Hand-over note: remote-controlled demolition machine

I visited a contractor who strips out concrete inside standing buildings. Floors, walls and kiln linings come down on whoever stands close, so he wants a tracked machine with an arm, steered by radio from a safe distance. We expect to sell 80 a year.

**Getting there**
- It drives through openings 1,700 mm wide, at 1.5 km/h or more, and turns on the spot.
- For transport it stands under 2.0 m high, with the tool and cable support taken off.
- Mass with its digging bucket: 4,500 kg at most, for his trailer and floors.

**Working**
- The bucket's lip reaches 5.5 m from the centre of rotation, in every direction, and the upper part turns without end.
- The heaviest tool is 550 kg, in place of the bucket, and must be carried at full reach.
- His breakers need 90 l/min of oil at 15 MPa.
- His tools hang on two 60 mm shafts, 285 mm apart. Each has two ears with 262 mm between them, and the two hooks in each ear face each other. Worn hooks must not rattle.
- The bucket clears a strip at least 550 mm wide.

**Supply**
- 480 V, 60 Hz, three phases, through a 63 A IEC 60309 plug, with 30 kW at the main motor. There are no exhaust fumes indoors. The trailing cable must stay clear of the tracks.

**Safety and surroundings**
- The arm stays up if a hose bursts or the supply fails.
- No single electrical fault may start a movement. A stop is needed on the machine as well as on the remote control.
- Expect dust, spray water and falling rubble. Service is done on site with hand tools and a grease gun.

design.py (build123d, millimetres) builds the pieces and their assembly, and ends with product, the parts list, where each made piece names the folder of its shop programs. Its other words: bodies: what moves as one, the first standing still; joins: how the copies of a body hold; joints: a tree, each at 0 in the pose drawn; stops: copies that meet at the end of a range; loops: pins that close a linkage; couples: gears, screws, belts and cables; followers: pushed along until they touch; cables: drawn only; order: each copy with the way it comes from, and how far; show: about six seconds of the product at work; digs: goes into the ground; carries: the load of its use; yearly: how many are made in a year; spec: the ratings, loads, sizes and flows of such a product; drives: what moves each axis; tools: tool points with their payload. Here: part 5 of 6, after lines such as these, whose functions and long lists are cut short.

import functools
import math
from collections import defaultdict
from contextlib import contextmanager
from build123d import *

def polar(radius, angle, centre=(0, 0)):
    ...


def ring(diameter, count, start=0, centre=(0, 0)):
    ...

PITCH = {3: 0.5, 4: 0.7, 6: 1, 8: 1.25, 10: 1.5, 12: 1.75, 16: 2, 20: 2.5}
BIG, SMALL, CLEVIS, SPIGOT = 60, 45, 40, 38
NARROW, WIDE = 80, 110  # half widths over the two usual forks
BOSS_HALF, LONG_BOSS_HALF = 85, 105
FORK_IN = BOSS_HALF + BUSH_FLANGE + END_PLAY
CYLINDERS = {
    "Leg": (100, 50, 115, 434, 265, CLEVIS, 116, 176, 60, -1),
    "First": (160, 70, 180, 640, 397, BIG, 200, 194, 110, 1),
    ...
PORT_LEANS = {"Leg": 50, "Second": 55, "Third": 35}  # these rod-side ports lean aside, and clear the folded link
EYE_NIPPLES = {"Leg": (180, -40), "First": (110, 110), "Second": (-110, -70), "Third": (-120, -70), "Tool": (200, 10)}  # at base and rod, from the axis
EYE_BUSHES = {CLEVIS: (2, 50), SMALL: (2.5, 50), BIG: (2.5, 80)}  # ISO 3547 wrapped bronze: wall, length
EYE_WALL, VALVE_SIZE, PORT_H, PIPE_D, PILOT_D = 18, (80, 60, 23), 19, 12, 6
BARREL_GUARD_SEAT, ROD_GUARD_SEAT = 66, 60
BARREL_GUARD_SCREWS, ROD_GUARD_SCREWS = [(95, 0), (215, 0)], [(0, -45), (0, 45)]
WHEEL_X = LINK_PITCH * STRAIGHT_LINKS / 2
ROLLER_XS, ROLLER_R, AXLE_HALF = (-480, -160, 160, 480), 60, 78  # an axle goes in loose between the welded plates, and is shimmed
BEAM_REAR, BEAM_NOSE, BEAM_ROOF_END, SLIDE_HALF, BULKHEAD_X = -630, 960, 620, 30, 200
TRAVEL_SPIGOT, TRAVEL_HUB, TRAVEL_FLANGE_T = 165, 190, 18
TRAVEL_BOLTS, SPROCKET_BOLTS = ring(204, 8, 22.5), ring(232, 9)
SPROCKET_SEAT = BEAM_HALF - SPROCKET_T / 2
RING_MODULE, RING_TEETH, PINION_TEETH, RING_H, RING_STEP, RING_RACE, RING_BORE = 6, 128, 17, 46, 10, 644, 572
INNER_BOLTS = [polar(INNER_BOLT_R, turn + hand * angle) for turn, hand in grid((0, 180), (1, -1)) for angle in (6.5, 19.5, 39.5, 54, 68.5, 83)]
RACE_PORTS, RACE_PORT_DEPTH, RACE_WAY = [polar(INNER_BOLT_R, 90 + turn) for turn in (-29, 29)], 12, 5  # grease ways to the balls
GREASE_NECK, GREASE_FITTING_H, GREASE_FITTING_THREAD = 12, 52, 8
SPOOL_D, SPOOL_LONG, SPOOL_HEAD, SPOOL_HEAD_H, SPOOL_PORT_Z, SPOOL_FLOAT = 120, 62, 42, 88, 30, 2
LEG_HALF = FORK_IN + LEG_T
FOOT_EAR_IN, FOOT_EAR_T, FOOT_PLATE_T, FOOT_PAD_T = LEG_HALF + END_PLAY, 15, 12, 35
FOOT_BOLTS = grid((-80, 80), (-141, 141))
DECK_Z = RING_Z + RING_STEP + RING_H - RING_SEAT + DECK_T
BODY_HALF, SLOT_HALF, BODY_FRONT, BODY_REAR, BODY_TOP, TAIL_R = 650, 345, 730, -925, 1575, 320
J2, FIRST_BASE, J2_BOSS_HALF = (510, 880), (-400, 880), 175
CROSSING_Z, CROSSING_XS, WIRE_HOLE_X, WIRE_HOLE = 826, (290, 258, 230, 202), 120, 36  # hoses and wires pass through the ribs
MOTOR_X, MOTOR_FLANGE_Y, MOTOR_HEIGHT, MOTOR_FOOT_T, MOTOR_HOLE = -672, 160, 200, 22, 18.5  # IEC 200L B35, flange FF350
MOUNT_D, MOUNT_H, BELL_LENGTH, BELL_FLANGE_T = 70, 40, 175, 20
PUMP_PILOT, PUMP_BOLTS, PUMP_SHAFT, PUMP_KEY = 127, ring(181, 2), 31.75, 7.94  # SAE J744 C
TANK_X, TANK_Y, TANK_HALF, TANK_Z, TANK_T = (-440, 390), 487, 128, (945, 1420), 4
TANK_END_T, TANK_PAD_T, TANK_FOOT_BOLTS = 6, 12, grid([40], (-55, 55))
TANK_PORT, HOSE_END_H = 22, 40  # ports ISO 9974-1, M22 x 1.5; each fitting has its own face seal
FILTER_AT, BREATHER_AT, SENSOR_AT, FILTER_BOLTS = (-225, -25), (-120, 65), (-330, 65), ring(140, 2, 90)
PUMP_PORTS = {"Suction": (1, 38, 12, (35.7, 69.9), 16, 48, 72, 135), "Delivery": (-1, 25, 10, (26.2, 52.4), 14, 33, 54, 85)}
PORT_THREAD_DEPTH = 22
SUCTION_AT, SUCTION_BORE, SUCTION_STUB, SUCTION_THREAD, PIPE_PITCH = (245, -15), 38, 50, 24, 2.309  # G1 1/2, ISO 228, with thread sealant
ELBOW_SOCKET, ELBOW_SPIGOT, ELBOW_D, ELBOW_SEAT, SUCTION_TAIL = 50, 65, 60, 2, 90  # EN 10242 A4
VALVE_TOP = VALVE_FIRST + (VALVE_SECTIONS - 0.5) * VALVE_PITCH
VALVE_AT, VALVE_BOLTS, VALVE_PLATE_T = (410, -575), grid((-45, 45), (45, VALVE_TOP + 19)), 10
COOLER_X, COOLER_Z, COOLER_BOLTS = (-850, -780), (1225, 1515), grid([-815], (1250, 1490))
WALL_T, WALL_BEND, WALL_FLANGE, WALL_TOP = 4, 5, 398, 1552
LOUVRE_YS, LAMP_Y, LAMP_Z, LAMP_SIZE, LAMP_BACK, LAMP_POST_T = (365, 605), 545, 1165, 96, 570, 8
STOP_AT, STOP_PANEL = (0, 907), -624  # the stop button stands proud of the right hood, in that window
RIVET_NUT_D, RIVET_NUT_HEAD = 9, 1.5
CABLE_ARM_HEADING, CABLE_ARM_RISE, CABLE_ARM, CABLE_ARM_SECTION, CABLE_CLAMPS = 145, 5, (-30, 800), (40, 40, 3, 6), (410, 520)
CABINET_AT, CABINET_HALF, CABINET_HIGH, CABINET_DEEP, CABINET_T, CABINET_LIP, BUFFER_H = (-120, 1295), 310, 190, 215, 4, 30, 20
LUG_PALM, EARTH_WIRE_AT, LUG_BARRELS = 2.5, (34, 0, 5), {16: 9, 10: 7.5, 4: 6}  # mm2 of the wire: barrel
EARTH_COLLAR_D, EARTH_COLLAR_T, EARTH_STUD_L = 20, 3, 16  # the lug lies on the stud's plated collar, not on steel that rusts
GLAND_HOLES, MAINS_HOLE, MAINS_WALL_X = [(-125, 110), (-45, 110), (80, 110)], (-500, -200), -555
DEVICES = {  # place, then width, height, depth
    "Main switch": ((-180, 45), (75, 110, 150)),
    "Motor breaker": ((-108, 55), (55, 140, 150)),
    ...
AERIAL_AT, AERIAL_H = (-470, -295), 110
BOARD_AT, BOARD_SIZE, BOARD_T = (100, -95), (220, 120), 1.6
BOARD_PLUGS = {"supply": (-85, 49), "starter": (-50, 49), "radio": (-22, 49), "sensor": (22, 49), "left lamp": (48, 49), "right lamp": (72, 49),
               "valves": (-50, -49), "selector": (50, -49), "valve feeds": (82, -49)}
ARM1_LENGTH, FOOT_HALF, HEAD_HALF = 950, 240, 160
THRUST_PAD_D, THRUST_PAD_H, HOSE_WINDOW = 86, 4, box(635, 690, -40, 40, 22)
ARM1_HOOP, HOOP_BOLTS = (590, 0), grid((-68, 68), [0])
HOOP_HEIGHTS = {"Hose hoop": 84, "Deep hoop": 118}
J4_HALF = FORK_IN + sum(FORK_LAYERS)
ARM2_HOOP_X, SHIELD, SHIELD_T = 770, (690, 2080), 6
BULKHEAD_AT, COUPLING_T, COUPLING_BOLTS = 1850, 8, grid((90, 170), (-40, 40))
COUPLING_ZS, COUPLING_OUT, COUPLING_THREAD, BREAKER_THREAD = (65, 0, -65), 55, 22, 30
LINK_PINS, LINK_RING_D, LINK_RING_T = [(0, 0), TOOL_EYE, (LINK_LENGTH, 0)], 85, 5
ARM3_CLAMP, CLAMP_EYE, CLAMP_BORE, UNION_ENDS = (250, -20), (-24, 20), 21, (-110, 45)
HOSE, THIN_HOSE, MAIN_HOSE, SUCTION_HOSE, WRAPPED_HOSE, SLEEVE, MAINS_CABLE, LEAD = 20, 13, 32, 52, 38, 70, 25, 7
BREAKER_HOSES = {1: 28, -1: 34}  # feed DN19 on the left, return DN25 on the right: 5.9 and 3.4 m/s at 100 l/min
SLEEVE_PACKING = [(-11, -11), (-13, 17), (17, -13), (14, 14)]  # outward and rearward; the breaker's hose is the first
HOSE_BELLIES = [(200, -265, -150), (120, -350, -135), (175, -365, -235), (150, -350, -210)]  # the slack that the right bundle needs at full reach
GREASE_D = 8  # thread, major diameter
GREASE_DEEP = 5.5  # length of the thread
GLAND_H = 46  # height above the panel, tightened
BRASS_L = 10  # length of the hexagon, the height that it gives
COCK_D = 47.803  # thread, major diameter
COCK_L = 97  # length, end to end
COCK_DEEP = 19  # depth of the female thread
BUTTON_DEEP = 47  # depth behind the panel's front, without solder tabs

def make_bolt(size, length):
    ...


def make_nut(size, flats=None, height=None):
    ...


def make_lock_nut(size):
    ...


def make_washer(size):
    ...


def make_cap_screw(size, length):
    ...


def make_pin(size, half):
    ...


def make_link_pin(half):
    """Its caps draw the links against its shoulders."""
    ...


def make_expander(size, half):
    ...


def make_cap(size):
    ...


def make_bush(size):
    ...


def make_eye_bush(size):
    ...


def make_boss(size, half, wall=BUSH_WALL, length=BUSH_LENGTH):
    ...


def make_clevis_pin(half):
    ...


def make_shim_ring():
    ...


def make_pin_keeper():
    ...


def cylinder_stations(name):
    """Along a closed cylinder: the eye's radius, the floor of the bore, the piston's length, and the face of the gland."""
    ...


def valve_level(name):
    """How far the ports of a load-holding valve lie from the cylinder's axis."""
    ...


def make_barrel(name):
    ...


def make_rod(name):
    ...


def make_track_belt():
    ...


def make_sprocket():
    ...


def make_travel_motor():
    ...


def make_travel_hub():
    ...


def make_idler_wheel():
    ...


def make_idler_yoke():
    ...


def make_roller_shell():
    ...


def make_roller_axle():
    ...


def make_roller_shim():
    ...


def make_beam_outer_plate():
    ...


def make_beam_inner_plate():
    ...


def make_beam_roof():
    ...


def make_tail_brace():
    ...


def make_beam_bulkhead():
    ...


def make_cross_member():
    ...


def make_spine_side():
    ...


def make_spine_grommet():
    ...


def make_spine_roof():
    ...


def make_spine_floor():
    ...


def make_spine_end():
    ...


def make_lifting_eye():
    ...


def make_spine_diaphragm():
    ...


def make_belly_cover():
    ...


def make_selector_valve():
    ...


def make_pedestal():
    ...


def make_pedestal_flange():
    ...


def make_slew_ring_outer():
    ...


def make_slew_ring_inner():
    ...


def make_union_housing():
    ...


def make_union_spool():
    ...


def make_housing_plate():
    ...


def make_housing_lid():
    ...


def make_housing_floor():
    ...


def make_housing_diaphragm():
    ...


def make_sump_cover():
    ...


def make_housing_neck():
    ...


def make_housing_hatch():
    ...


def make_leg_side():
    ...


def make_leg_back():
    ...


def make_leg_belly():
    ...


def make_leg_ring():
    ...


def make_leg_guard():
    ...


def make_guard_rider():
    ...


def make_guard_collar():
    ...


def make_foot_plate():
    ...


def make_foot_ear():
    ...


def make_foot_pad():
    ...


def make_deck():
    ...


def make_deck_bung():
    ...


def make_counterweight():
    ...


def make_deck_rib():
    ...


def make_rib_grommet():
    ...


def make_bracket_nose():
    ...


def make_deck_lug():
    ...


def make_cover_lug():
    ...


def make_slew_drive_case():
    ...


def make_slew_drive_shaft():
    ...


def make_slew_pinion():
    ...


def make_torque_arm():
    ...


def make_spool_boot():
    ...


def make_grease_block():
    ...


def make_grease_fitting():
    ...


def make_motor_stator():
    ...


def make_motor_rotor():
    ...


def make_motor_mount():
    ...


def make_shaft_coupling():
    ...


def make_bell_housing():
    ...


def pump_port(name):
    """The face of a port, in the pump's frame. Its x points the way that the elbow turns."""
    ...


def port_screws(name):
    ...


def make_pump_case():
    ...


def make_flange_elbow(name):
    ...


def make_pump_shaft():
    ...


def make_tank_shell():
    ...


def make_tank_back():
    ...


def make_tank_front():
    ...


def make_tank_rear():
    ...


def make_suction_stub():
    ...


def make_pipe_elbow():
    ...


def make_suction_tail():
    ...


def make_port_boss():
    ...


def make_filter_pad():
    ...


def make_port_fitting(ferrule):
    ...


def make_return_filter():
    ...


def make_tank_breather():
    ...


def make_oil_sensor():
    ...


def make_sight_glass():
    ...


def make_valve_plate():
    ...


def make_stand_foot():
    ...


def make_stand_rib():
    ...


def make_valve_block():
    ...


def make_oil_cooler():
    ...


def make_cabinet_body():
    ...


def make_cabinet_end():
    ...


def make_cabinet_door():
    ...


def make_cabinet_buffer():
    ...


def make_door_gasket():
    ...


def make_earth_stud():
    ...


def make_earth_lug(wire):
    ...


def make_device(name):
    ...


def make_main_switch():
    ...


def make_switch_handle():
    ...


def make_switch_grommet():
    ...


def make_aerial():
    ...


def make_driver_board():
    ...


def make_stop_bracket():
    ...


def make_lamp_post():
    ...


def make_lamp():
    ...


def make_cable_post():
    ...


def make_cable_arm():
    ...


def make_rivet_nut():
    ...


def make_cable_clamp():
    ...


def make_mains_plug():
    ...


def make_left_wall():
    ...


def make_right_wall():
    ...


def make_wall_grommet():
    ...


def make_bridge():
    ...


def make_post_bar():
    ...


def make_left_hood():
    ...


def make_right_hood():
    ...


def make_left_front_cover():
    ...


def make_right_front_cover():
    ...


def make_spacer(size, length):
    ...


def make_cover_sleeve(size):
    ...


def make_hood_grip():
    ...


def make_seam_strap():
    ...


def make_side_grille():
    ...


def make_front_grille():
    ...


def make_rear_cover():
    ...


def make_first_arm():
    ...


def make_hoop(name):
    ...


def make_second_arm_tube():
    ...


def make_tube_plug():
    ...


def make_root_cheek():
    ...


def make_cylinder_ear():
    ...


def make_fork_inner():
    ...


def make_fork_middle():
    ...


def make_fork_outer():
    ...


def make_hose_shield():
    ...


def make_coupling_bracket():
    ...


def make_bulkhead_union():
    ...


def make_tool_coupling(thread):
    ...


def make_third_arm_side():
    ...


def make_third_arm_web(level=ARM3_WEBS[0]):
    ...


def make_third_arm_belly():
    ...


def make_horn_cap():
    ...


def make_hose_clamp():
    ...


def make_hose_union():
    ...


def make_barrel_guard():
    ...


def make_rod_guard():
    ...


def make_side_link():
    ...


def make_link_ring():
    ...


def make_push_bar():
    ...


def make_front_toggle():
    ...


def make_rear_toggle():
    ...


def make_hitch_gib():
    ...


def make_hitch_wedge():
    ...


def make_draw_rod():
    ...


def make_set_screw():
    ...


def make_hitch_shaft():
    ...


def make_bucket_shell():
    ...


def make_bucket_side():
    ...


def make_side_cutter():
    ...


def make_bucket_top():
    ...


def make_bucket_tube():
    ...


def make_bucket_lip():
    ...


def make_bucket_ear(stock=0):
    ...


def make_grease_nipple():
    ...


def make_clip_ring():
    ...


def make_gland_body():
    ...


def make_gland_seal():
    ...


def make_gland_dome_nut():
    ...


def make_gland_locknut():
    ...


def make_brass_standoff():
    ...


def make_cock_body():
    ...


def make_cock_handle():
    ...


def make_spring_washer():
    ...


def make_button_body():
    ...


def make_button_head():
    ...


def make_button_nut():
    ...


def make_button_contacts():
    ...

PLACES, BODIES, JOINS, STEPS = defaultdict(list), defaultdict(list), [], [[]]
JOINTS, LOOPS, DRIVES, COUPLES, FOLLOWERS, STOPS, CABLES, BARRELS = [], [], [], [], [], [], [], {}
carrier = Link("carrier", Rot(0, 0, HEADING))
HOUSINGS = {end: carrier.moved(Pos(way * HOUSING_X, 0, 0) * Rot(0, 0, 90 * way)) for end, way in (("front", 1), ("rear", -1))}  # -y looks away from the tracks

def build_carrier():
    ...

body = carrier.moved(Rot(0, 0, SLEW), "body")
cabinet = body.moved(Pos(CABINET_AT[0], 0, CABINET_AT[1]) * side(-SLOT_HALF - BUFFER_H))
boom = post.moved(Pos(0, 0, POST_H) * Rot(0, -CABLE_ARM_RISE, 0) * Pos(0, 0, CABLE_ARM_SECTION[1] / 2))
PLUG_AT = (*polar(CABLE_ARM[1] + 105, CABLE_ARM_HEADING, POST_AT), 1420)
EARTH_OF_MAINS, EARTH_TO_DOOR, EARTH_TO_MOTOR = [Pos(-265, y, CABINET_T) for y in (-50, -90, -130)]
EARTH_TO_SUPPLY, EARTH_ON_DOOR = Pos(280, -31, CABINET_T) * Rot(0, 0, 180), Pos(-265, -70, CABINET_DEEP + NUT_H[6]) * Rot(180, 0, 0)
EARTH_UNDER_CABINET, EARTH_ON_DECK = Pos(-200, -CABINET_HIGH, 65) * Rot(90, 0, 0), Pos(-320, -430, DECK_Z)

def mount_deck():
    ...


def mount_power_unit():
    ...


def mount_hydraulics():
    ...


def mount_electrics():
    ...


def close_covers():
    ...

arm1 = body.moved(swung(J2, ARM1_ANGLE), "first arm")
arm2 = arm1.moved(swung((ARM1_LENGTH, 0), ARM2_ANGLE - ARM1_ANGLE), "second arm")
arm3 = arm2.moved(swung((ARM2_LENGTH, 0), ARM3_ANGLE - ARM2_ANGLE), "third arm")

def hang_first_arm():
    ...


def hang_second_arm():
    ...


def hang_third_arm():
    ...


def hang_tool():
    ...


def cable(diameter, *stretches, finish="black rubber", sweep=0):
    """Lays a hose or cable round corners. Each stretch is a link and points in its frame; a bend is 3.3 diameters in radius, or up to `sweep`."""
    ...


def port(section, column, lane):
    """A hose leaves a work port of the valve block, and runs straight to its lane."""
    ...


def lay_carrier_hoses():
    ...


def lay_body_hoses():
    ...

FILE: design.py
def lay_arm_hoses():
    second, window_x = BARRELS["second"], (HOSE_WINDOW[0][0] + HOSE_WINDOW[1][0]) / 2
    for column in (-1, 1):  # second cylinder: up the back of the first arm and through its web
        y = -13 * column
        start = [(body, *port(4, column, -280 + 12 * column), (170 + 15 * column, -190, 1230)), (arm1, (window_x, y, 260), (window_x, y, -75))]
        valve, level, gland = CYLINDERS["Second"][8] + VALVE_SIZE[0], valve_level("Second"), cylinder_stations("Second")[3] - 60
        ending = [(205, y, 290), *[(x, *polar(80, 90 - PORT_LEANS["Second"])) for x in (600, gland)]] if column > 0 else [(225, y, 240), (375, y, level), (valve, y, level)]
        cable(HOSE - 2, *start, (second, *ending), sweep=140)
    for hand in (1, -1):
        y, rail = hand * (WIDE + HOOP_HEIGHTS["Deep hoop"] - 43), hand * (FORK_IN + HOOP_HEIGHTS["Hose hoop"] / 2)
        mouth, z, tail = 400, ARM1_HOOP[1], 1500
        cable(SLEEVE, (arm1, (mouth, y, z), (ARM1_HOOP[0] + 40, y, z), (1010, hand * 255, -120)),
              (arm2, (400, rail, 65), (ARM2_HOOP_X - 70, rail, 0), (ARM2_HOOP_X + 70, rail, 0), (1200, hand * 148, -35), (tail, hand * 148, -22)), sweep=260)
        for section, (dy, dz) in enumerate(SLEEVE_PACKING):
            lane = hand * (300 + dy)
            if hand < 0:
                start, bow = port(section, 1, -340 - 5 * section), HOSE_BELLIES[section]
            else:
                x, over = CROSSING_XS[section], CROSSING_Z
                start, bow = [*port(section, -1, -385), (x, -262, over), (x, lane, over), (465 - dz, lane, over + 95 * (dz > 0))], (190, lane + 0.3 * dy, 25 + 1.3 * dz)
            cable(HOSE if section else BREAKER_HOSES[hand], (body, *start), (arm1, bow, (mouth - 50, y + hand * dy, z + dz), (mouth, y + hand * dy, z + dz)), sweep=110 * (hand < 0))
        out, face = hand * (FORK_IN + COUPLING_OUT), BULKHEAD_AT + COUPLING_T
        for size, start, high in zip((HOSE, BREAKER_HOSES[hand], HOSE), ((140, 0), (162, -20), (128, -28)), COUPLING_ZS):
            cable(size, (arm2, (tail, hand * start[0], start[1]), (tail + 50, hand * start[0], start[1]), (face - 140, out, high), (face - 95, out, high)), sweep=200)
        x, level = CYLINDERS["Third"][8] + 50, valve_level("Third")
        cable(HOSE, (arm2, (tail, hand * 148, -45), (tail + 40, hand * 148, -45), (tail + 170, hand * 148, -128)), (BARRELS["third"], (x, hand * 148, level), (x, hand * VALVE_SIZE[1] / 2, level)), sweep=90)
        clamp_x, clamp_y, wrap_end = ARM3_CLAMP[0] + CLAMP_EYE[0], hand * (NARROW + CLAMP_EYE[1]), ARM3_CLAMP[1] + UNION_ENDS[0]  # a wrapped loop under J4 feeds the tool cylinder
        cable(WRAPPED_HOSE, (arm2, (face + 100, out, COUPLING_ZS[2]), (face + 170, out, COUPLING_ZS[2]), (2395, hand * 135, -520)),
              (arm3, (clamp_x, hand * 120, -430), (clamp_x, clamp_y, wrap_end)), sweep=260)
        x, level = CYLINDERS["Tool"][8], valve_level("Tool")
        cable(HOSE, (arm3, (clamp_x, clamp_y, ARM3_CLAMP[1] + UNION_ENDS[1]), (clamp_x, clamp_y, 118), (470, clamp_y, 112)),
              (BARRELS["tool"], (x - 90, hand * 18, -100), (x - 35, hand * 18, level), (x, hand * 18, level)), sweep=110)

def lay_wires():
    outside, inside = CABINET_HALF + CABINET_T + GLAND_H - 12, CABINET_HALF - 12
    (low, deep), (middle, _), (high, _) = GLAND_HOLES

    def terminal(name, x, edge, level):
        """A terminal on the upper (1) or lower (-1) step of a device, and a point in front of it."""
        (x0, y0), (_, height, depth) = DEVICES[name]
        return [(x0 + x, y0 + edge * 0.42 * height, z) for z in (CABINET_T + 0.65 * depth, level)]

    def plug(name, z=deep):
        x, y = BOARD_AT[0] + BOARD_PLUGS[name][0], BOARD_AT[1] + BOARD_PLUGS[name][1]
        return [(x, y, CABINET_T + BRASS_L + BOARD_T), (x, y, z)]

    rest, level = CABLE_ARM_SECTION[1] / 2 + RIVET_NUT_HEAD + 22, CABINET_AT[1] + high
    cable(MAINS_CABLE, (body, PLUG_AT, (*PLUG_AT[:2], 1770)), (boom, (CABLE_ARM[1] - 60, 0, rest), (CABLE_CLAMPS[0] - 70, 0, rest), (220, 0, 130), (-15, 0, 130)),
          (body, (*MAINS_HOLE, 1770), (*MAINS_HOLE, WALL_TOP - 35), (MAINS_WALL_X, MAINS_HOLE[1], level), (MAINS_WALL_X, -SLOT_HALF - BUFFER_H - deep, level)),
          (cabinet, (-inside, high, deep)), finish="#d8c23a rubber")
    earth, *phases = [(-inside, *core) for core in ring(12, 4, 225, (high, deep))]  # the sheath ends at the gland
    for k, (x, y, z) in enumerate(phases):
        end = terminal("Main switch", 22 * (k - 1), 1, 165 + 13 * k)
        cable(LEAD, (cabinet, (x, y, z), (x + 50 - 10 * k, y, z), (x + 50 - 10 * k, *end[1][1:]), *end[::-1]))
    for size, start, *via, end in (  # inside the cabinet
            (16, terminal("Main switch", -15, -1, 195), terminal("Motor breaker", 10, -1, 195)),
            (16, terminal("Motor breaker", 0, 1, 190), terminal("Motor starter", -5, 1, 190)),
            (LEAD, terminal("Main switch", 22, -1, 140), (-125, -28, 140), (110, -28, 140), terminal("Control breaker", 0, -1, 140)),
            (LEAD, terminal("Control breaker", 12, 1, 150), terminal("Power supply", -10, 1, 150)),
            (5, terminal("Control breaker", -12, 1, 165), terminal("Phase relay", -5, 1, 165)),
            (5, terminal("Phase relay", 5, 1, 190), terminal("Motor starter", 65, 1, 190)),
            (LEAD, terminal("Power supply", 25, -1, 150), terminal("Circuit protector", 10, 1, 150)),
            (5, terminal("Circuit protector", 10, -1, 195), terminal("Radio receiver", 30, -1, 195)),  # never switched
            (LEAD, terminal("Radio receiver", 20, 1, 130), terminal("Safety relay", -5, 1, 130)),
            (LEAD, terminal("Circuit protector", -10, -1, 160), terminal("Safety relay", -5, -1, 160)),
            (LEAD, terminal("Safety relay", 5, 1, 125), plug("supply", 125)),
            (LEAD, terminal("Motor starter", 75, -1, 160), plug("starter", 160)),
            (5, terminal("Radio receiver", 0, 1, 150), (20, -80, 150), plug("radio", 150))):
        cable(size, (cabinet, *start, *via, *end[::-1]))
    (x, y), (width, height, _) = DEVICES["Motor starter"]
    box_y, box_z, x = MOTOR_FLANGE_Y - 470, 1198, x - width / 2 + 13  # the motor's terminal box
    to_motor = (cabinet, (-outside - 25, low, deep), (-485, box_z - CABINET_AT[1], deep)), (body, (CABINET_AT[0] - 485, box_y, box_z))
    cable(MAINS_CABLE, (cabinet, (x, y - height / 2, 82), (x - 8, low, 88), (-200, low, deep)), *to_motor)
    fan = sum(COOLER_Z) / 2
    for (dy, dz), size, start, route in zip(ring(14, 3, 60), (5, LEAD, 5), (
            [*terminal("Phase relay", 0, -1, 185), (150, -35, 185), (-60, -35, 185)], [*terminal("Circuit protector", -10, 1, 175), (-60, middle - 12, 175)], terminal("Radio receiver", -35, 1, deep)), (
            [(-545, -385, box_z), (-545, -235, box_z), (MOTOR_X + 85, -235, box_z)],
            [(-505, -400, 1170), (-505, -60, 1170), (-640, 0, fan), (COOLER_X[1] + 65, 0, fan)],
            [(-490, -385, 1170), (*AERIAL_AT, 1170), (*AERIAL_AT, WALL_TOP - 20)])):
        cable(size, (cabinet, *start, (-230, middle + dy, deep + dz), (-outside - 35 - dz, middle + dy, deep + dz)), (body, *route))
    socket_x, socket_z = VALVE_AT[0] - 25, DECK_Z + VALVE_TOP + 24
    for size, name, aside in ((16, "valves", 4.5), (9, "valve feeds", -8)):
        cable(size, (cabinet, *plug(name, deep + 3 * aside), (inside - 66, low + 6, deep + aside), (inside - 10, low, deep + aside), (outside + 42, low, deep + aside)),
              (body, (270, -545 - 2 * aside, socket_z), (socket_x, VALVE_AT[1] + 65 - 2 * aside, socket_z)))
    front, sensor, spool = CABINET_AT[0] + outside, (SENSOR_AT[0], TANK_Y + SENSOR_AT[1]), DECK_Z + SPOOL_HEAD_H - 20
    for (dy, dz), size, start, crossing, route in zip(ring(14, 4, 45), (10, 6, 6, 6), (plug("selector", 90), plug("sensor"), plug("left lamp", 95), terminal("Safety relay", 5, -1, 135)), ((-195, -90), (-195, 195), (-195, 195), ()), (
            [(WIRE_HOLE_X, 0, spool), (SPOOL_LONG, 0, spool)],
            [(215, 330, 875), (215, 350, 1000), (215, 350, 1535), (*sensor, 1535), (*sensor, TANK_Z[1] + TANK_PAD_T + 32)],
            [(190, 345, 850), (330, 420, 850), (345, 610, 830), (LAMP_BACK + 30, 610, 830), (LAMP_BACK + 30, LAMP_Y, 1000), (LAMP_BACK + 30, LAMP_Y, LAMP_Z - LAMP_SIZE / 2)],
            [(120, -530, STOP_AT[1]), (STOP_AT[0], -530, STOP_AT[1]), (STOP_AT[0], STOP_PANEL + BUTTON_DEEP, STOP_AT[1])])):
        cable(size, (cabinet, *start, (inside - 45, middle + dy, deep + dz), (outside + 42, middle + dy, deep + dz)),
              (body, (front + 30 + dy, -415 - dz, 1120), (front + dy, -415 - dz, 870 - dz), *[(WIRE_HOLE_X + dy, y, CROSSING_Z - dz) for y in crossing], *route))

    def lug(place):
        return [tuple((place * Pos(*EARTH_WIRE_AT) * Pos(out, 0, EARTH_COLLAR_T)).position) for out in (0, 32)]

    for size, *stretches in ((LEAD, (cabinet, earth, (26 - inside, *earth[1:]), (26 - inside, -20, 85), (-199, -40, 60), *lug(EARTH_OF_MAINS)[::-1])),
                             (LEAD, (cabinet, *lug(EARTH_TO_DOOR), (-185, -90, deep), *lug(EARTH_ON_DOOR)[::-1])),
                             (6, (cabinet, *lug(EARTH_TO_MOTOR), (-199, low, deep - 20), (-255, low, deep)), *to_motor),  # this core runs in the motor cable's sheath
                             (4.5, (cabinet, *lug(EARTH_TO_SUPPLY), (190, -31, 125), *terminal("Power supply", -7, -1, 125)[::-1])),
                             (LEAD, (cabinet, *lug(EARTH_UNDER_CABINET)), (body, *lug(EARTH_ON_DECK)[::-1]))):
        cable(size, *stretches, finish="#7fae2a rubber")
    cable(6, (cabinet, *plug("right lamp", 130), (inside - 22, -20, 130), (inside - 22, high, deep), (outside + 30, high, deep)),
          (body, (490, -450, 1360), (550, -450, 1270), (550, -470, 1050), (LAMP_BACK + 30, -490, 1030), (LAMP_BACK + 30, -LAMP_Y, 1060), (LAMP_BACK + 30, -LAMP_Y, LAMP_Z - LAMP_SIZE / 2)))


build_carrier()
mount_deck()
mount_power_unit()
hang_first_arm()
mount_hydraulics()
mount_electrics()
hang_second_arm()
hang_third_arm()
hang_tool()
close_covers()
lay_carrier_hoses()
lay_body_hoses()
lay_arm_hoses()
lay_wires()

# ---- Materials, finishes and bought units

STEEL, MILD, WEAR, ALLOY = "structural steel S355", "mild steel S235", "wear steel 450 HB", "alloy steel 42CrMo4"
YELLOW, GREY, DARK, BLACK = "#e9b411 paint", "#8f8d92 paint", "#3b3a3d paint", "#19191b paint"
TRAVEL_DRIVE = "hydraulic travel motor 30 cm3 with 45:1 planetary gearbox, spring brake and face seals, 3 kN m"
IDLER = "track idler 390 with yoke, recoil spring and grease adjuster"
ROLLER = "sealed track roller 120, oil filled"
SLEW_RING = "four-point ball slewing bearing 644, 128 induction-hardened outer teeth of module 6, centring bores, lip seals, drilled to order, inner ring with two grease ports M8 x 1"
SLEW_DRIVE = "hydraulic slew motor 32 cm3 with 20:1 planetary gearbox and spring brake, 1.4 kN m"
UNION = "rotary union, 7 ways, 250 bar, with a 12-way slip ring"
MOTOR = "IEC motor 200L B35, 30 kW, 1770 rpm, 480 V 60 Hz 46 A, with thermistors"
PUMP = "variable axial piston pump 60 cm3, load sensing with a power limiter, SAE C, 100 l/min to 165 bar, cut-off at 200 bar"
COCK = "ball valve G1 1/2, female, lever, DN 40, 25 bar"
GLAND = "cable gland M40 x 1.5, cable 22 to 32 mm, nylon, IP68"  # thinner cables lie in a reducing or multi-hole seal
STOP_BUTTON = "emergency stop button 22 mm, 40 mm head, twist release, 2 NC"
MAIN_SWITCH = "three-pole main switch 1-0-2 with phase changeover, 480 V 80 A, with detents and a padlock handle"


def cylinder_name(name):
    bore, rod_d, _, _, stroke, pin = CYLINDERS[name][:6]
    return f"hydraulic cylinder {bore}/{rod_d} x {stroke}, eye ends for {pin} mm pins, 250 bar, with load-holding valve"


def nipple_thread(name, end):
    mouth, (x, z) = CYLINDERS[name][5] / 2 + EYE_WALL, polar(1, EYE_NIPPLES[name][end])
    return tapped(GREASE_D, [(0, 0)], mouth, 10, Plane((0, 0, 0), z_dir=(x, 0, z)), 1)


def made(folder, material, finish):
    return {"folder": folder, "material": material, "finish": finish}


def standard(name, finish="zinc steel"):
    """Bolts are class 8.8, those of the slew ring and the hitch 10.9, and all go in with threadlocker. Nuts that are welded on are unplated."""
    return {"bought": name, "finish": finish}


def bought(name, grams, finish, threads=(), material="steel"):
    return {"bought": name, "grams": grams, "finish": finish, "material": material, **({"threads": list(threads)} if threads else {})}


def tapped(size, points, mouth, depth, plane=Plane.XY, pitch=None):
    return [{"male": False, "d": size, "pitch": pitch or PITCH[size], "from": list(plane.from_local_coords((*point, mouth))),
             "to": list(plane.from_local_coords((*point, mouth - depth)))} for point in points]


def stud(size, length, pitch=None):
    return [{"male": True, "d": size, "pitch": pitch or PITCH[size], "from": [0, 0, 0], "to": [0, 0, -length]}]


def fine_nut(size, start, end, pitch=1.5):
    return [{"male": False, "d": size, "pitch": pitch, "from": [0, 0, start], "to": [0, 0, end]}]


def pipe_thread(male, start, end):
    return [{"male": male, "d": COCK_D, "pitch": PIPE_PITCH, "from": list(start), "to": list(end)}]


def copies(name, piece):
    return [place * piece for place in PLACES[name]]


if __name__ == "__main__":
    assembly = Compound(children=[
        *copies("Bolt M6x12", make_bolt(6, 12)),  # Bolt M6x12
        *copies("Bolt M6x16", make_bolt(6, 16)),  # Bolt M6x16
        *copies("Bolt M6x20", make_bolt(6, 20)),  # Bolt M6x20
        *copies("Bolt M8x12", make_bolt(8, 12)),  # Bolt M8x12
        *copies("Bolt M8x16", make_bolt(8, 16)),  # Bolt M8x16
        *copies("Bolt M8x20", make_bolt(8, 20)),  # Bolt M8x20
        *copies("Bolt M10x20", make_bolt(10, 20)),  # Bolt M10x20
        *copies("Bolt M10x25", make_bolt(10, 25)),  # Bolt M10x25
        *copies("Bolt M10x60", make_bolt(10, 60)),  # Bolt M10x60
        *copies("Bolt M12x35", make_bolt(12, 35)),  # Bolt M12x35
        *copies("Bolt M12x40", make_bolt(12, 40)),  # Bolt M12x40
        *copies("Bolt M16x30", make_bolt(16, 30)),  # Bolt M16x30
        *copies("Bolt M16x40", make_bolt(16, 40)),  # Bolt M16x40
        *copies("Bolt M16x60", make_bolt(16, 60)),  # Bolt M16x60
        *copies("Bolt M20x45", make_bolt(20, 45)),  # Bolt M20x45
        *copies("Bolt M20x60", make_bolt(20, 60)),  # Bolt M20x60
        *copies("Nut M6", make_nut(6)),  # Nut M6
        *copies("Washer M6", make_washer(6)),  # Washer M6
        *copies("Washer M12", make_washer(12)),  # Washer M12
        *copies("Washer M20", make_washer(20)),  # Washer M20
        *copies("Nut M8", make_lock_nut(8)),  # Nut M8
        *copies("Nut M10", make_nut(10)),  # Nut M10
        *copies("Nut M16", make_nut(16)),  # Nut M16
        *copies("Lock nut M12", make_lock_nut(12)),  # Lock nut M12
        *copies("Plain nut M6", make_nut(6)),  # Plain nut M6
        *copies("Plain nut M8", make_nut(8)),  # Plain nut M8
        *copies("Plain nut M10", make_nut(10)),  # Plain nut M10
        *copies("Cap screw M3x6", make_cap_screw(3, 6)),  # Cap screw M3x6
        *copies("Cap screw M4x10", make_cap_screw(4, 10)),  # Cap screw M4x10
        *copies("Cap screw M10x30", make_cap_screw(10, 30)),  # Cap screw M10x30
        *copies("Cap screw M12x35", make_cap_screw(12, 35)),  # Cap screw M12x35
        *copies("Cap screw M16x70", make_cap_screw(16, 70)),  # Cap screw M16x70
        *copies("Pin 45x160", make_pin(SMALL, NARROW)),  # Pin 45x160
        *copies("Pin 45x220", make_pin(SMALL, WIDE)),  # Pin 45x220
        *copies("Link pin", make_link_pin(WIDE)),  # Link pin
        *copies("Eye pin", make_link_pin(WIDE + LINK_RING_T)),  # Eye pin
        *copies("Pin 60x264", make_pin(BIG, J4_HALF)),  # Pin 60x264
        *copies("Pin 60x320", make_pin(BIG, HEAD_HALF)),  # Pin 60x320
        *copies("Pin 60x480", make_pin(BIG, FOOT_HALF)),  # Pin 60x480
        *copies("Expander 45x16", make_expander(SMALL, NARROW)),  # Expander 45x16
        *copies("Expander 45x21", make_expander(SMALL, WIDE)),  # Expander 45x21
        *copies("Expander 60x31", make_expander(BIG, HEAD_HALF)),  # Expander 60x31
        *copies("Pin cap 45", make_cap(SMALL)),  # Pin cap 45
        *copies("Pin cap 60", make_cap(BIG)),  # Pin cap 60
        *copies("Bush 45", make_bush(SMALL)),  # Bush 45
        *copies("Bush 60", make_bush(BIG)),  # Bush 60
        *copies("Eye bush 40", make_eye_bush(CLEVIS)),  # Eye bush 40
        *copies("Eye bush 45", make_eye_bush(SMALL)),  # Eye bush 45
        *copies("Eye bush 60", make_eye_bush(BIG)),  # Eye bush 60
        *copies("Link boss", make_boss(SMALL, BOSS_HALF)),  # Link boss
        *copies("Leg boss", make_boss(SMALL, BOSS_HALF)),  # Leg boss
        *copies("Foot boss", make_boss(CLEVIS, LEG_HALF, *EYE_BUSHES[CLEVIS])),  # Foot boss
        *copies("Clevis pin 40x160", make_clevis_pin(NARROW)),  # Clevis pin 40x160
        *copies("Clevis pin 40x200", make_clevis_pin(LEG_HALF)),  # Clevis pin 40x200
        *copies("Clevis pin 40x232", make_clevis_pin(FOOT_EAR_IN + FOOT_EAR_T)),  # Clevis pin 40x232
        *copies("Pin keeper", make_pin_keeper()),  # Pin keeper
        *copies("Housing keeper", make_pin_keeper()),  # Housing keeper
        *copies("Shim ring", make_shim_ring()),  # Shim ring
        *copies("Circlip", make_clip_ring()),  # Circlip
        *copies("Grease nipple", make_grease_nipple()),  # Grease nipple
        *copies("Leg cylinder barrel", make_barrel("Leg")),  # Leg cylinder barrel
        *copies("Leg cylinder rod", make_rod("Leg")),  # Leg cylinder rod
        *copies("First cylinder barrel", make_barrel("First")),  # First cylinder barrel
        *copies("First cylinder rod", make_rod("First")),  # First cylinder rod
        *copies("Second cylinder barrel", make_barrel("Second")),  # Second cylinder barrel
        *copies("Second cylinder rod", make_rod("Second")),  # Second cylinder rod
        *copies("Third cylinder barrel", make_barrel("Third")),  # Third cylinder barrel
        *copies("Third cylinder rod", make_rod("Third")),  # Third cylinder rod
        *copies("Tool cylinder barrel", make_barrel("Tool")),  # Tool cylinder barrel
        *copies("Tool cylinder rod", make_rod("Tool")),  # Tool cylinder rod
        *copies("Track belt", make_track_belt()),  # Track belt
        *copies("Sprocket", make_sprocket()),  # Sprocket
        *copies("Travel motor", make_travel_motor()),  # Travel motor
        *copies("Travel hub", make_travel_hub()),  # Travel hub
        *copies("Idler wheel", make_idler_wheel()),  # Idler wheel
        *copies("Idler yoke", make_idler_yoke()),  # Idler yoke
        *copies("Roller shell", make_roller_shell()),  # Roller shell
        *copies("Roller axle", make_roller_axle()),  # Roller axle
        *copies("Roller shim", make_roller_shim()),  # Roller shim
        *copies("Beam outer plate", make_beam_outer_plate()),  # Beam outer plate
        *copies("Beam inner plate", make_beam_inner_plate()),  # Beam inner plate
        *copies("Beam roof", make_beam_roof()),  # Beam roof
        *copies("Tail brace", make_tail_brace()),  # Tail brace
        *copies("Beam bulkhead", make_beam_bulkhead()),  # Beam bulkhead
        *copies("Cross member", make_cross_member()),  # Cross member
        *copies("Spine side", make_spine_side()),  # Spine side
        *copies("Spine grommet", make_spine_grommet()),  # Spine grommet
        *copies("Spine roof", make_spine_roof()),  # Spine roof
        *copies("Spine floor", make_spine_floor()),  # Spine floor
        *copies("Spine end", make_spine_end()),  # Spine end
        *copies("Lifting eye", make_lifting_eye()),  # Lifting eye
        *copies("Spine diaphragm", make_spine_diaphragm()),  # Spine diaphragm
        *copies("Belly cover", make_belly_cover()),  # Belly cover
        *copies("Selector valve", make_selector_valve()),  # Selector valve
        *copies("Pedestal", make_pedestal()),  # Pedestal
        *copies("Pedestal flange", make_pedestal_flange()),  # Pedestal flange
        *copies("Slew ring outer", make_slew_ring_outer()),  # Slew ring outer
        *copies("Slew ring inner", make_slew_ring_inner()),  # Slew ring inner
        *copies("Union housing", make_union_housing()),  # Union housing
        *copies("Union spool", make_union_spool()),  # Union spool
        *copies("Housing plate", make_housing_plate()),  # Housing plate
        *copies("Housing lid", make_housing_lid()),  # Housing lid
        *copies("Housing floor", make_housing_floor()),  # Housing floor
        *copies("Housing diaphragm", make_housing_diaphragm()),  # Housing diaphragm
        *copies("Housing neck", make_housing_neck()),  # Housing neck
        *copies("Housing hatch", make_housing_hatch()),  # Housing hatch
        *copies("Sump cover", make_sump_cover()),  # Sump cover
        *copies("Leg side", make_leg_side()),  # Leg side
        *copies("Leg back", make_leg_back()),  # Leg back
        *copies("Leg belly", make_leg_belly()),  # Leg belly
        *copies("Leg ring", make_leg_ring()),  # Leg ring
        *copies("Leg guard", make_leg_guard()),  # Leg guard
        *copies("Guard rider", make_guard_rider()),  # Guard rider
        *copies("Guard collar", make_guard_collar()),  # Guard collar
        *copies("Foot plate", make_foot_plate()),  # Foot plate
        *copies("Foot ear", make_foot_ear()),  # Foot ear
        *copies("Foot pad", make_foot_pad()),  # Foot pad
        *copies("Deck", make_deck()),  # Deck
        *copies("Counterweight", make_counterweight()),  # Counterweight
        *copies("Deck rib", make_deck_rib()),  # Deck rib
        *copies("Deck boss", make_boss(BIG, J2_BOSS_HALF)),  # Deck boss
        *copies("Bracket nose", make_bracket_nose()),  # Bracket nose
        *copies("Deck lug", make_deck_lug()),  # Deck lug
        *copies("Cover lug", make_cover_lug()),  # Cover lug
        *copies("Slew drive case", make_slew_drive_case()),  # Slew drive case
        *copies("Slew drive shaft", make_slew_drive_shaft()),  # Slew drive shaft
        *copies("Rib grommet", make_rib_grommet()),  # Rib grommet
        *copies("Deck bung", make_deck_bung()),  # Deck bung
        *copies("Slew pinion", make_slew_pinion()),  # Slew pinion
        *copies("Torque arm", make_torque_arm()),  # Torque arm
        *copies("Spool boot", make_spool_boot()),  # Spool boot
        *copies("Grease block", make_grease_block()),  # Grease block
        *copies("Grease fitting", make_grease_fitting()),  # Grease fitting
        *copies("Motor stator", make_motor_stator()),  # Motor stator
        *copies("Motor rotor", make_motor_rotor()),  # Motor rotor
        *copies("Motor mount", make_motor_mount()),  # Motor mount
        *copies("Shaft coupling", make_shaft_coupling()),  # Shaft coupling
        *copies("Bell housing", make_bell_housing()),  # Bell housing
        *copies("Pump case", make_pump_case()),  # Pump case
        *copies("Pump shaft", make_pump_shaft()),  # Pump shaft
        *copies("Suction elbow", make_flange_elbow("Suction")),  # Suction elbow
        *copies("Delivery elbow", make_flange_elbow("Delivery")),  # Delivery elbow
        *copies("Tank shell", make_tank_shell()),  # Tank shell
        *copies("Tank back", make_tank_back()),  # Tank back
        *copies("Tank front", make_tank_front()),  # Tank front
        *copies("Tank rear", make_tank_rear()),  # Tank rear
        *copies("Suction stub", make_suction_stub()),  # Suction stub
        *copies("Pipe elbow", make_pipe_elbow()),  # Pipe elbow
        *copies("Suction cock body", make_cock_body()),  # Suction cock body
        *copies("Suction cock lever", make_cock_handle()),  # Suction cock lever
        *copies("Suction tail", make_suction_tail()),  # Suction tail
        *copies("Port boss", make_port_boss()),  # Port boss
        *copies("Filter pad", make_filter_pad()),  # Filter pad
        *copies("Drain plug", make_port_fitting(False)),  # Drain plug
        *copies("Hose end", make_port_fitting(True)),  # Hose end
        *copies("Return filter", make_return_filter()),  # Return filter
        *copies("Tank breather", make_tank_breather()),  # Tank breather
        *copies("Oil sensor", make_oil_sensor()),  # Oil sensor
        *copies("Sight glass", make_sight_glass()),  # Sight glass
        *copies("Banjo bolt", make_bolt(10, 30)),  # Banjo bolt
        *copies("Valve plate", make_valve_plate()),  # Valve plate
        *copies("Stand foot", make_stand_foot()),  # Stand foot
        *copies("Stand rib", make_stand_rib()),  # Stand rib
        *copies("Valve block", make_valve_block()),  # Valve block
        *copies("Oil cooler", make_oil_cooler()),  # Oil cooler
        *copies("Cabinet body", make_cabinet_body()),  # Cabinet body
        *copies("Cabinet end", make_cabinet_end()),  # Cabinet end
        *copies("Cabinet door", make_cabinet_door()),  # Cabinet door
        *copies("Cabinet buffer", make_cabinet_buffer()),  # Cabinet buffer
        *copies("Gland body", make_gland_body()),  # Gland body
        *copies("Gland seal", make_gland_seal()),  # Gland seal
        *copies("Gland dome nut", make_gland_dome_nut()),  # Gland dome nut
        *copies("Gland locknut", make_gland_locknut()),  # Gland locknut
        *copies("Door gasket", make_door_gasket()),  # Door gasket
        *copies("Earth stud", make_earth_stud()),  # Earth stud
        *copies("Earth lug", make_earth_lug(16)),  # Earth lug
        *copies("Motor earth lug", make_earth_lug(10)),  # Motor earth lug
        *copies("Supply earth lug", make_earth_lug(4)),  # Supply earth lug
        *copies("Spring washer M8", make_spring_washer()),  # Spring washer M8
        *copies("Main switch", make_main_switch()),  # Main switch
        *copies("Switch handle", make_switch_handle()),  # Switch handle
        *copies("Switch grommet", make_switch_grommet()),  # Switch grommet
        *copies("Motor breaker", make_device("Motor breaker")),  # Motor breaker
        *copies("Motor starter", make_device("Motor starter")),  # Motor starter
        *copies("Control breaker", make_device("Control breaker")),  # Control breaker
        *copies("Power supply", make_device("Power supply")),  # Power supply
        *copies("Circuit protector", make_device("Circuit protector")),  # Circuit protector
        *copies("Phase relay", make_device("Phase relay")),  # Phase relay
        *copies("Safety relay", make_device("Safety relay")),  # Safety relay
        *copies("Radio receiver", make_device("Radio receiver")),  # Radio receiver
        *copies("Aerial", make_aerial()),  # Aerial
        *copies("Driver board", make_driver_board()),  # Driver board
        *copies("Standoff", make_brass_standoff()),  # Standoff
        *copies("Stop bracket", make_stop_bracket()),  # Stop bracket
        *copies("Stop button body", make_button_body()),  # Stop button body
        *copies("Stop button head", make_button_head()),  # Stop button head
        *copies("Stop button nut", make_button_nut()),  # Stop button nut
        *copies("Stop button contacts", make_button_contacts()),  # Stop button contacts
        *copies("Lamp post", make_lamp_post()),  # Lamp post
        *copies("Lamp", make_lamp()),  # Lamp
        *copies("Cable post", make_cable_post()),  # Cable post
        *copies("Cable arm", make_cable_arm()),  # Cable arm
        *copies("Rivet nut", make_rivet_nut()),  # Rivet nut
        *copies("Cable clamp", make_cable_clamp()),  # Cable clamp
        *copies("Mains plug", make_mains_plug()),  # Mains plug
        *copies("Left wall", make_left_wall()),  # Left wall
        *copies("Right wall", make_right_wall()),  # Right wall
        *copies("Wall grommet", make_wall_grommet()),  # Wall grommet
        *copies("Bridge", make_bridge()),  # Bridge
        *copies("Post bar", make_post_bar()),  # Post bar
        *copies("Left hood", make_left_hood()),  # Left hood
        *copies("Right hood", make_right_hood()),  # Right hood
        *copies("Left front cover", make_left_front_cover()),  # Left front cover
        *copies("Right front cover", make_right_front_cover()),  # Right front cover
        *copies("Rear cover", make_rear_cover()),  # Rear cover
        *copies("Cover sleeve 8", make_cover_sleeve(8)),  # Cover sleeve 8
        *copies("Cover sleeve 10", make_cover_sleeve(10)),  # Cover sleeve 10
        *copies("Hood grip", make_hood_grip()),  # Hood grip
        *copies("Arm sleeve", make_spacer(16, CABLE_ARM_SECTION[1] - 2 * CABLE_ARM_SECTION[2])),  # Arm sleeve
        *copies("Seam strap", make_seam_strap()),  # Seam strap
        *copies("Side grille", make_side_grille()),  # Side grille
        *copies("Front grille", make_front_grille()),  # Front grille
        *copies("First arm", make_first_arm()),  # First arm
        *copies("Hose hoop", make_hoop("Hose hoop")),  # Hose hoop
        *copies("Deep hoop", make_hoop("Deep hoop")),  # Deep hoop
        *copies("Second arm tube", make_second_arm_tube()),  # Second arm tube
        *copies("Tube plug", make_tube_plug()),  # Tube plug
        *copies("Root cheek", make_root_cheek()),  # Root cheek
        *copies("Cylinder ear", make_cylinder_ear()),  # Cylinder ear
        *copies("Fork inner", make_fork_inner()),  # Fork inner
        *copies("Fork middle", make_fork_middle()),  # Fork middle
        *copies("Fork outer", make_fork_outer()),  # Fork outer
        *copies("Long boss", make_boss(BIG, LONG_BOSS_HALF)),  # Long boss
        *copies("Short boss", make_boss(BIG, BOSS_HALF)),  # Short boss
        *copies("Hose shield", make_hose_shield()),  # Hose shield
        *copies("Coupling bracket", make_coupling_bracket()),  # Coupling bracket
        *copies("Bulkhead union", make_bulkhead_union()),  # Bulkhead union
        *copies("Tool coupling", make_tool_coupling(COUPLING_THREAD)),  # Tool coupling
        *copies("Breaker coupling", make_tool_coupling(BREAKER_THREAD)),  # Breaker coupling
        *copies("Bulkhead nut", make_nut(COUPLING_THREAD, 30, 10)),  # Bulkhead nut
        *copies("Bulkhead nut M30", make_nut(BREAKER_THREAD, 41, 10)),  # Bulkhead nut M30
        *copies("Third arm side", make_third_arm_side()),  # Third arm side
        *copies("Third arm web", make_third_arm_web()),  # Third arm web
        *copies("Third arm belly", make_third_arm_belly()),  # Third arm belly
        *copies("Horn cap", make_horn_cap()),  # Horn cap
        *copies("Hose clamp", make_hose_clamp()),  # Hose clamp
        *copies("Hose union", make_hose_union()),  # Hose union
        *copies("Barrel guard", make_barrel_guard()),  # Barrel guard
        *copies("Rod guard", make_rod_guard()),  # Rod guard
        *copies("Side link", make_side_link()),  # Side link
        *copies("Link ring", make_link_ring()),  # Link ring
        *copies("Push bar", make_push_bar()),  # Push bar
        *copies("Front toggle", make_front_toggle()),  # Front toggle
        *copies("Rear toggle", make_rear_toggle()),  # Rear toggle
        *copies("Hitch gib", make_hitch_gib()),  # Hitch gib
        *copies("Hitch wedge", make_hitch_wedge()),  # Hitch wedge
        *copies("Draw rod", make_draw_rod()),  # Draw rod
        *copies("Set screw", make_set_screw()),  # Set screw
        *copies("Hitch shaft", make_hitch_shaft()),  # Hitch shaft
        *copies("Bucket shell", make_bucket_shell()),  # Bucket shell
        *copies("Bucket side", make_bucket_side()),  # Bucket side
        *copies("Side cutter", make_side_cutter()),  # Side cutter
        *copies("Bucket top", make_bucket_top()),  # Bucket top
        *copies("Bucket tube", make_bucket_tube()),  # Bucket tube
        *copies("Bucket lip", make_bucket_lip()),  # Bucket lip
        *copies("Bucket ear", make_bucket_ear()),  # Bucket ear
    ])

product = {
    "name": "Remote-controlled demolition machine",
    "yearly": 80,
    "pieces": {
        "Bolt M6x12": standard("ISO4017 M6x12"),
        "Bolt M6x16": standard("ISO4017 M6x16"),
        "Bolt M6x20": standard("ISO4017 M6x20"),
        "Bolt M8x12": standard("ISO4017 M8x12"),
        "Bolt M8x16": standard("ISO4017 M8x16"),
        "Bolt M8x20": standard("ISO4017 M8x20"),
        "Bolt M10x20": standard("ISO4017 M10x20"),
        "Bolt M10x25": standard("ISO4017 M10x25"),
        "Bolt M10x60": standard("ISO4017 M10x60"),
        "Bolt M12x35": standard("ISO4017 M12x35"),
        "Bolt M12x40": standard("ISO4017 M12x40"),
        "Bolt M16x30": standard("ISO4017 M16x30"),
        "Bolt M16x40": standard("ISO4017 M16x40"),
        "Bolt M16x60": standard("ISO4017 M16x60"),
        "Bolt M20x45": standard("ISO4017 M20x45"),
        "Bolt M20x60": standard("ISO4017 M20x60"),
        "Nut M6": standard("ISO4032 M6"),
        "Washer M6": standard("ISO7089 M6"),
        "Washer M12": standard("ISO7089 M12"),
        "Washer M20": standard("ISO7089 M20"),
        "Nut M8": standard("ISO7040 M8"),
        "Nut M10": standard("ISO4032 M10"),
        "Nut M16": standard("ISO4032 M16"),
        "Lock nut M12": standard("ISO7040 M12"),
        "Plain nut M6": standard("ISO4032 M6", "steel"),
        "Plain nut M8": standard("ISO4032 M8", "steel"),
        "Plain nut M10": standard("ISO4032 M10", "steel"),
        "Cap screw M3x6": standard("ISO4762 M3x6"),
        "Cap screw M4x10": standard("ISO4762 M4x10"),
        "Cap screw M10x30": standard("ISO4762 M10x30"),
        "Cap screw M12x35": standard("ISO4762 M12x35"),
        "Cap screw M16x70": standard("ISO4762 M16x70"),
        "Pin 45x160": made("pin_45x160", ALLOY, "bright steel"),
        "Pin 45x220": made("pin_45x220", ALLOY, "bright steel"),
        "Link pin": made("link_pin", ALLOY, "bright steel"),
        "Eye pin": made("eye_pin", ALLOY, "bright steel"),
        "Pin 60x264": made("pin_60x264", ALLOY, "bright steel"),
        "Pin 60x320": made("pin_60x320", ALLOY, "bright steel"),
        "Pin 60x480": made("pin_60x480", ALLOY, "bright steel"),
        "Expander 45x16": bought("slit expanding sleeve 45 x 16 for a pivot pin with 12 degree tapers", 44, "zinc steel"),
        "Expander 45x21": bought("slit expanding sleeve 45 x 21 for a pivot pin with 12 degree tapers", 68, "zinc steel"),
        "Expander 60x31": bought("slit expanding sleeve 60 x 31 for a pivot pin with 12 degree tapers", 180, "zinc steel"),
        "Pin cap 45": made("pin_cap_45", "steel C45", "zinc steel"),
        "Pin cap 60": made("pin_cap_60", "steel C45", "zinc steel"),
        "Bush 45": made("bush_45", "phosphor bronze", "bronze"),
        "Bush 60": made("bush_60", "phosphor bronze", "bronze"),
        "Eye bush 40": bought("wrapped bronze bush ISO 3547 40 x 44 x 50, with grease pockets", 116, "bronze", material="phosphor bronze"),
        "Eye bush 45": bought("wrapped bronze bush ISO 3547 45 x 50 x 50, with grease pockets", 165, "bronze", material="phosphor bronze"),
        "Eye bush 60": bought("wrapped bronze bush ISO 3547 60 x 65 x 80, with grease pockets", 345, "bronze", material="phosphor bronze"),

        "Link boss": made("link_boss", STEEL, YELLOW),
        "Leg boss": made("link_boss", STEEL, GREY),
        "Foot boss": made("foot_boss", STEEL, YELLOW),
        "Clevis pin 40x160": made("clevis_pin_40x160", ALLOY, "zinc steel"),
        "Clevis pin 40x200": made("clevis_pin_40x200", ALLOY, "zinc steel"),
        "Clevis pin 40x232": made("clevis_pin_40x232", ALLOY, "zinc steel"),
        "Pin keeper": made("pin_keeper", STEEL, YELLOW),
        "Housing keeper": made("pin_keeper", STEEL, GREY),
        "Shim ring": bought("shim ring DIN 988 40 x 50 x 2", 11, "steel"),
        "Circlip": bought("shaft circlip DIN 471 40 x 1.75, groove 37.5 x 1.85", 6, "blackened spring steel", material="spring steel"),
        "Grease nipple": bought("grease nipple M8x1, DIN 71412 A, straight", 4.4, "zinc steel", stud(GREASE_D, GREASE_DEEP, 1)),
        "Leg cylinder barrel": bought(cylinder_name("Leg"), 13000, BLACK, nipple_thread("Leg", 0)),
        "Leg cylinder rod": bought(cylinder_name("Leg"), 11000, "chrome", nipple_thread("Leg", 1)),
        "First cylinder barrel": bought(cylinder_name("First"), 42000, BLACK, nipple_thread("First", 0)),
        "First cylinder rod": bought(cylinder_name("First"), 31000, "chrome", nipple_thread("First", 1)),
        "Second cylinder barrel": bought(cylinder_name("Second"), 32000, BLACK, nipple_thread("Second", 0)),
        "Second cylinder rod": bought(cylinder_name("Second"), 24000, "chrome", nipple_thread("Second", 1)),
        "Third cylinder barrel": bought(cylinder_name("Third"), 25000, BLACK, nipple_thread("Third", 0)),
        "Third cylinder rod": bought(cylinder_name("Third"), 21000, "chrome", nipple_thread("Third", 1)),
        "Tool cylinder barrel": bought(cylinder_name("Tool"), 26000, BLACK, nipple_thread("Tool", 0) + tapped(8, BARREL_GUARD_SCREWS, BARREL_GUARD_SEAT, 12)),
        "Tool cylinder rod": bought(cylinder_name("Tool"), 26000, "chrome", nipple_thread("Tool", 1) + tapped(8, ROD_GUARD_SCREWS, ROD_GUARD_SEAT, 12)),
        "Track belt": bought("rubber track belt 250 x 72 x 66, steel corded", 125000, "#2b2a28 rubber", material="rubber NR"),
        "Sprocket": made("sprocket", WEAR, BLACK),
        "Travel motor": bought(TRAVEL_DRIVE, 30000, BLACK, tapped(12, TRAVEL_BOLTS, TRAVEL_FLANGE_T, TRAVEL_FLANGE_T)),
        "Travel hub": bought(TRAVEL_DRIVE, 24000, BLACK, tapped(12, SPROCKET_BOLTS, SPROCKET_SEAT, TRAVEL_FLANGE_T)),
        "Idler wheel": bought(IDLER, 29000, BLACK),
        "Idler yoke": bought(IDLER, 26000, BLACK, tapped(16, [(0, 0)], BULKHEAD_X - WHEEL_X + 30, 30, Plane.YZ)),
        "Roller shell": bought(ROLLER, 5500, BLACK),
        "Roller axle": bought(ROLLER, 1300, "steel", tapped(16, [(0, 0)], AXLE_HALF, 30) + tapped(16, [(0, 0)], -AXLE_HALF, -30)),
        "Roller shim": bought("slotted shim 50 x 50 x 2 for M16", 30, "stainless steel", material="stainless steel 304"),
        "Beam outer plate": made("beam_outer_plate", STEEL, DARK),
        "Beam inner plate": made("beam_inner_plate", STEEL, DARK),
        "Beam roof": made("beam_roof", STEEL, DARK),
        "Tail brace": made("tail_brace", STEEL, GREY),
        "Beam bulkhead": made("beam_bulkhead", STEEL, DARK),
        "Cross member": made("cross_member", STEEL, GREY),
        "Spine side": made("spine_side", STEEL, GREY),
        "Spine grommet": bought("push-in rubber hose grommet for a 130 mm hole, slot 24 x 68", 260, "black rubber", material="rubber NBR"),
        "Spine roof": made("spine_roof", STEEL, GREY),
        "Spine floor": made("spine_floor", STEEL, GREY),
        "Spine end": made("spine_end", STEEL, GREY),
        "Lifting eye": made("lifting_eye", STEEL, GREY),
        "Spine diaphragm": made("spine_diaphragm", STEEL, GREY),
        "Belly cover": made("belly_cover", STEEL, GREY),
        "Selector valve": bought("outrigger selector valve, four 4/3 solenoid sections, 24 V 0.8 A, 40 l/min, 250 bar", 18000, BLACK),
        "Pedestal": made("pedestal", STEEL, GREY),
        "Pedestal flange": made("pedestal_flange", STEEL, GREY),
        "Slew ring outer": bought(SLEW_RING, 46000, "blackened steel"),
        "Slew ring inner": bought(SLEW_RING, 25000, "blackened steel", tapped(16, INNER_BOLTS, RING_STEP + RING_H, RING_H) + tapped(GREASE_D, RACE_PORTS, RING_STEP + RING_H, RACE_PORT_DEPTH, pitch=1)),
        "Union housing": bought(UNION, 17000, BLACK),
        "Union spool": bought(UNION, 24000, "steel"),
        "Housing plate": made("housing_plate", STEEL, GREY),
        "Housing lid": made("housing_lid", STEEL, GREY),
        "Housing floor": made("housing_floor", STEEL, GREY),
        "Housing neck": made("housing_neck", STEEL, GREY),
        "Housing hatch": made("housing_hatch", STEEL, GREY),
        "Sump cover": made("sump_cover", STEEL, GREY),
        "Leg side": made("leg_side", STEEL, YELLOW),
        "Leg back": made("leg_back", STEEL, YELLOW),
        "Leg belly": made("leg_belly", STEEL, YELLOW),
        "Leg ring": made("leg_ring", STEEL, YELLOW),
        "Leg guard": made("leg_guard", MILD, YELLOW),
        "Guard rider": made("guard_rider", "steel C45", "zinc steel"),
        "Guard collar": made("guard_collar", "steel C45", "zinc steel"),
        "Foot plate": made("foot_plate", STEEL, YELLOW),
        "Foot ear": made("foot_ear", STEEL, YELLOW),
        "Foot pad": bought("outrigger pad 310 x 320 x 35, rubber on a steel core, four M10 inserts", 5200, "black rubber", tapped(10, FOOT_BOLTS, 0, 18), "rubber NR"),
        "Deck": made("deck", STEEL, GREY),
        "Counterweight": made("counterweight", MILD, GREY),
        "Deck rib": made("deck_rib", STEEL, GREY),
        "Deck boss": made("deck_boss", STEEL, GREY),
        "Bracket nose": made("bracket_nose", STEEL, GREY),
        "Deck lug": made("deck_lug", STEEL, GREY),
        "Cover lug": made("cover_lug", STEEL, GREY),
        "Slew drive case": bought(SLEW_DRIVE, 36000, BLACK),
        "Slew drive shaft": bought(SLEW_DRIVE, 4000, "steel", tapped(16, [(0, 0)], 0.5, -29.5)),
        "Rib grommet": bought("push-in rubber cable bush for a 36 mm hole, 25 long", 14, "black rubber", material="rubber EPDM"),
        "Deck bung": bought("push-in rubber bung for a 30 mm hole", 14, "black rubber", material="rubber EPDM"),
        "Slew pinion": made("slew_pinion", ALLOY, "blackened steel"),
        "Torque arm": made("torque_arm", STEEL, GREY),
        "Spool boot": made("spool_boot", "rubber NBR", "black rubber"),
        "Grease block": made("grease_block", STEEL, GREY),
        "Grease fitting": bought("swaged end for a grease hose DN4, long neck, male M8 x 1", 42, "zinc steel", stud(GREASE_D, GREASE_FITTING_THREAD, 1)),
        "Motor stator": bought(MOTOR, 170000, "#3c5a78 paint", material="cast iron"),
        "Motor rotor": bought(MOTOR, 65000, "steel"),
        "Motor mount": bought("rubber buffer mount 70 x 40 M16, stud and tapped hole", 420, "black rubber", stud(16, 20) + tapped(16, [(0, 0)], MOUNT_H, 20), "rubber NR"),
        "Shaft coupling": bought("flexible jaw coupling size 55, bores 55 and 31.75 with keyways 16 and 7.94, 410 N m", 6500, "blackened steel"),
        "Bell housing": bought("bell housing, IEC 400 flange to SAE C", 8500, "aluminium", tapped(16, PUMP_BOLTS, BELL_LENGTH, 28), "aluminium A356"),
        "Pump case": bought(PUMP, 30000, BLACK, [thread for name, sizes in PUMP_PORTS.items() for thread in tapped(sizes[2], port_screws(name), 0, PORT_THREAD_DEPTH, pump_port(name))], "cast iron"),
        "Pump shaft": bought(PUMP, 6000, "steel"),
        "Suction elbow": bought("swaged 90 degree hose end DN40 with flange ISO 6162-1 and its NBR seal", 1600, "zinc steel"),
        "Delivery elbow": bought("swaged 90 degree hose end DN25 with flange ISO 6162-1 and its NBR seal, 315 bar", 780, "zinc steel"),
        "Tank shell": made("tank_shell", MILD, BLACK),
        "Tank back": made("tank_back", MILD, BLACK),
        "Tank front": made("tank_front", MILD, BLACK),
        "Tank rear": made("tank_rear", MILD, BLACK),
        "Suction stub": made("suction_stub", MILD, BLACK),
        "Pipe elbow": bought("pipe elbow G1 1/2, female and male, EN 10242 A4", 620, "zinc steel", pipe_thread(False, (0, 0, ELBOW_SOCKET), (0, 0, ELBOW_SOCKET - COCK_DEEP + ELBOW_SEAT))
                             + pipe_thread(True, (ELBOW_SPIGOT, 0, 0), (ELBOW_SPIGOT - SUCTION_THREAD, 0, 0)), "cast iron"),
        "Suction cock body": bought(COCK, 930, "nickel", [thread for way in (1, -1) for thread in pipe_thread(False, (way * COCK_L / 2, 0, 0), (way * (COCK_L / 2 - COCK_DEEP), 0, 0))], "brass"),
        "Suction cock lever": bought(COCK, 320, "red paint"),
        "Suction tail": bought("swaged swivel end for a suction hose DN40, male G1 1/2 with face seal", 950, "zinc steel", stud(COCK_D, COCK_DEEP - 2, PIPE_PITCH)),
        "Port boss": made("port_boss", MILD, BLACK),
        "Filter pad": made("filter_pad", MILD, BLACK),
        "Drain plug": bought("magnetic oil drain plug M22 x 1.5 with face seal", 80, "zinc steel", stud(TANK_PORT, TANK_PAD_T, 1.5)),
        "Hose end": bought("swaged hose end DN8, male M22 x 1.5 with face seal", 110, "zinc steel", stud(TANK_PORT, TANK_PAD_T, 1.5)),
        "Return filter": bought("tank-top return filter, 10 micron, 160 l/min, with blockage gauge", 2600, "aluminium", material="aluminium A380"),
        "Tank breather": bought("filler breather M22 x 1.5, 10 micron", 120, "black plastic", stud(22, 12, 1.5), "PA6"),
        "Oil sensor": bought("oil level and temperature sensor M22 x 1.5, 24 V", 240, "brass", stud(22, 12, 1.5), "brass C360"),
        "Sight glass": bought("oil level gauge, 76 mm centres", 110, "#5a2a10 plastic", material="PA6"),
        "Banjo bolt": bought("hollow bolt M10 x 30 with seal, for an oil level gauge", 24, "zinc steel", stud(10, 30)),
        "Valve plate": made("valve_plate", STEEL, BLACK),
        "Stand foot": made("stand_foot", STEEL, BLACK),
        "Stand rib": made("stand_rib", STEEL, BLACK),
        "Valve block": bought("load-sensing proportional valve block, 10 sections with their own pressure limits, one with an open return for a breaker, 120 l/min, 250 bar, coils 24 V 0.75 A", 50000, "#3a3a3c paint", material="cast iron"),
        "Oil cooler": bought("oil cooler 12 kW with thermostat and fan 24 V 150 W", 16000, "aluminium", [thread for hand in (1, -1) for thread in tapped(10, COOLER_BOLTS, hand * (SLOT_HALF - WALL_T), hand * 20, Plane.XZ)], "aluminium 3003-H14"),
        "Cabinet body": made("cabinet_body", MILD, GREY),
        "Cabinet end": made("cabinet_end", MILD, GREY),
        "Cabinet door": made("cabinet_door", MILD, GREY),
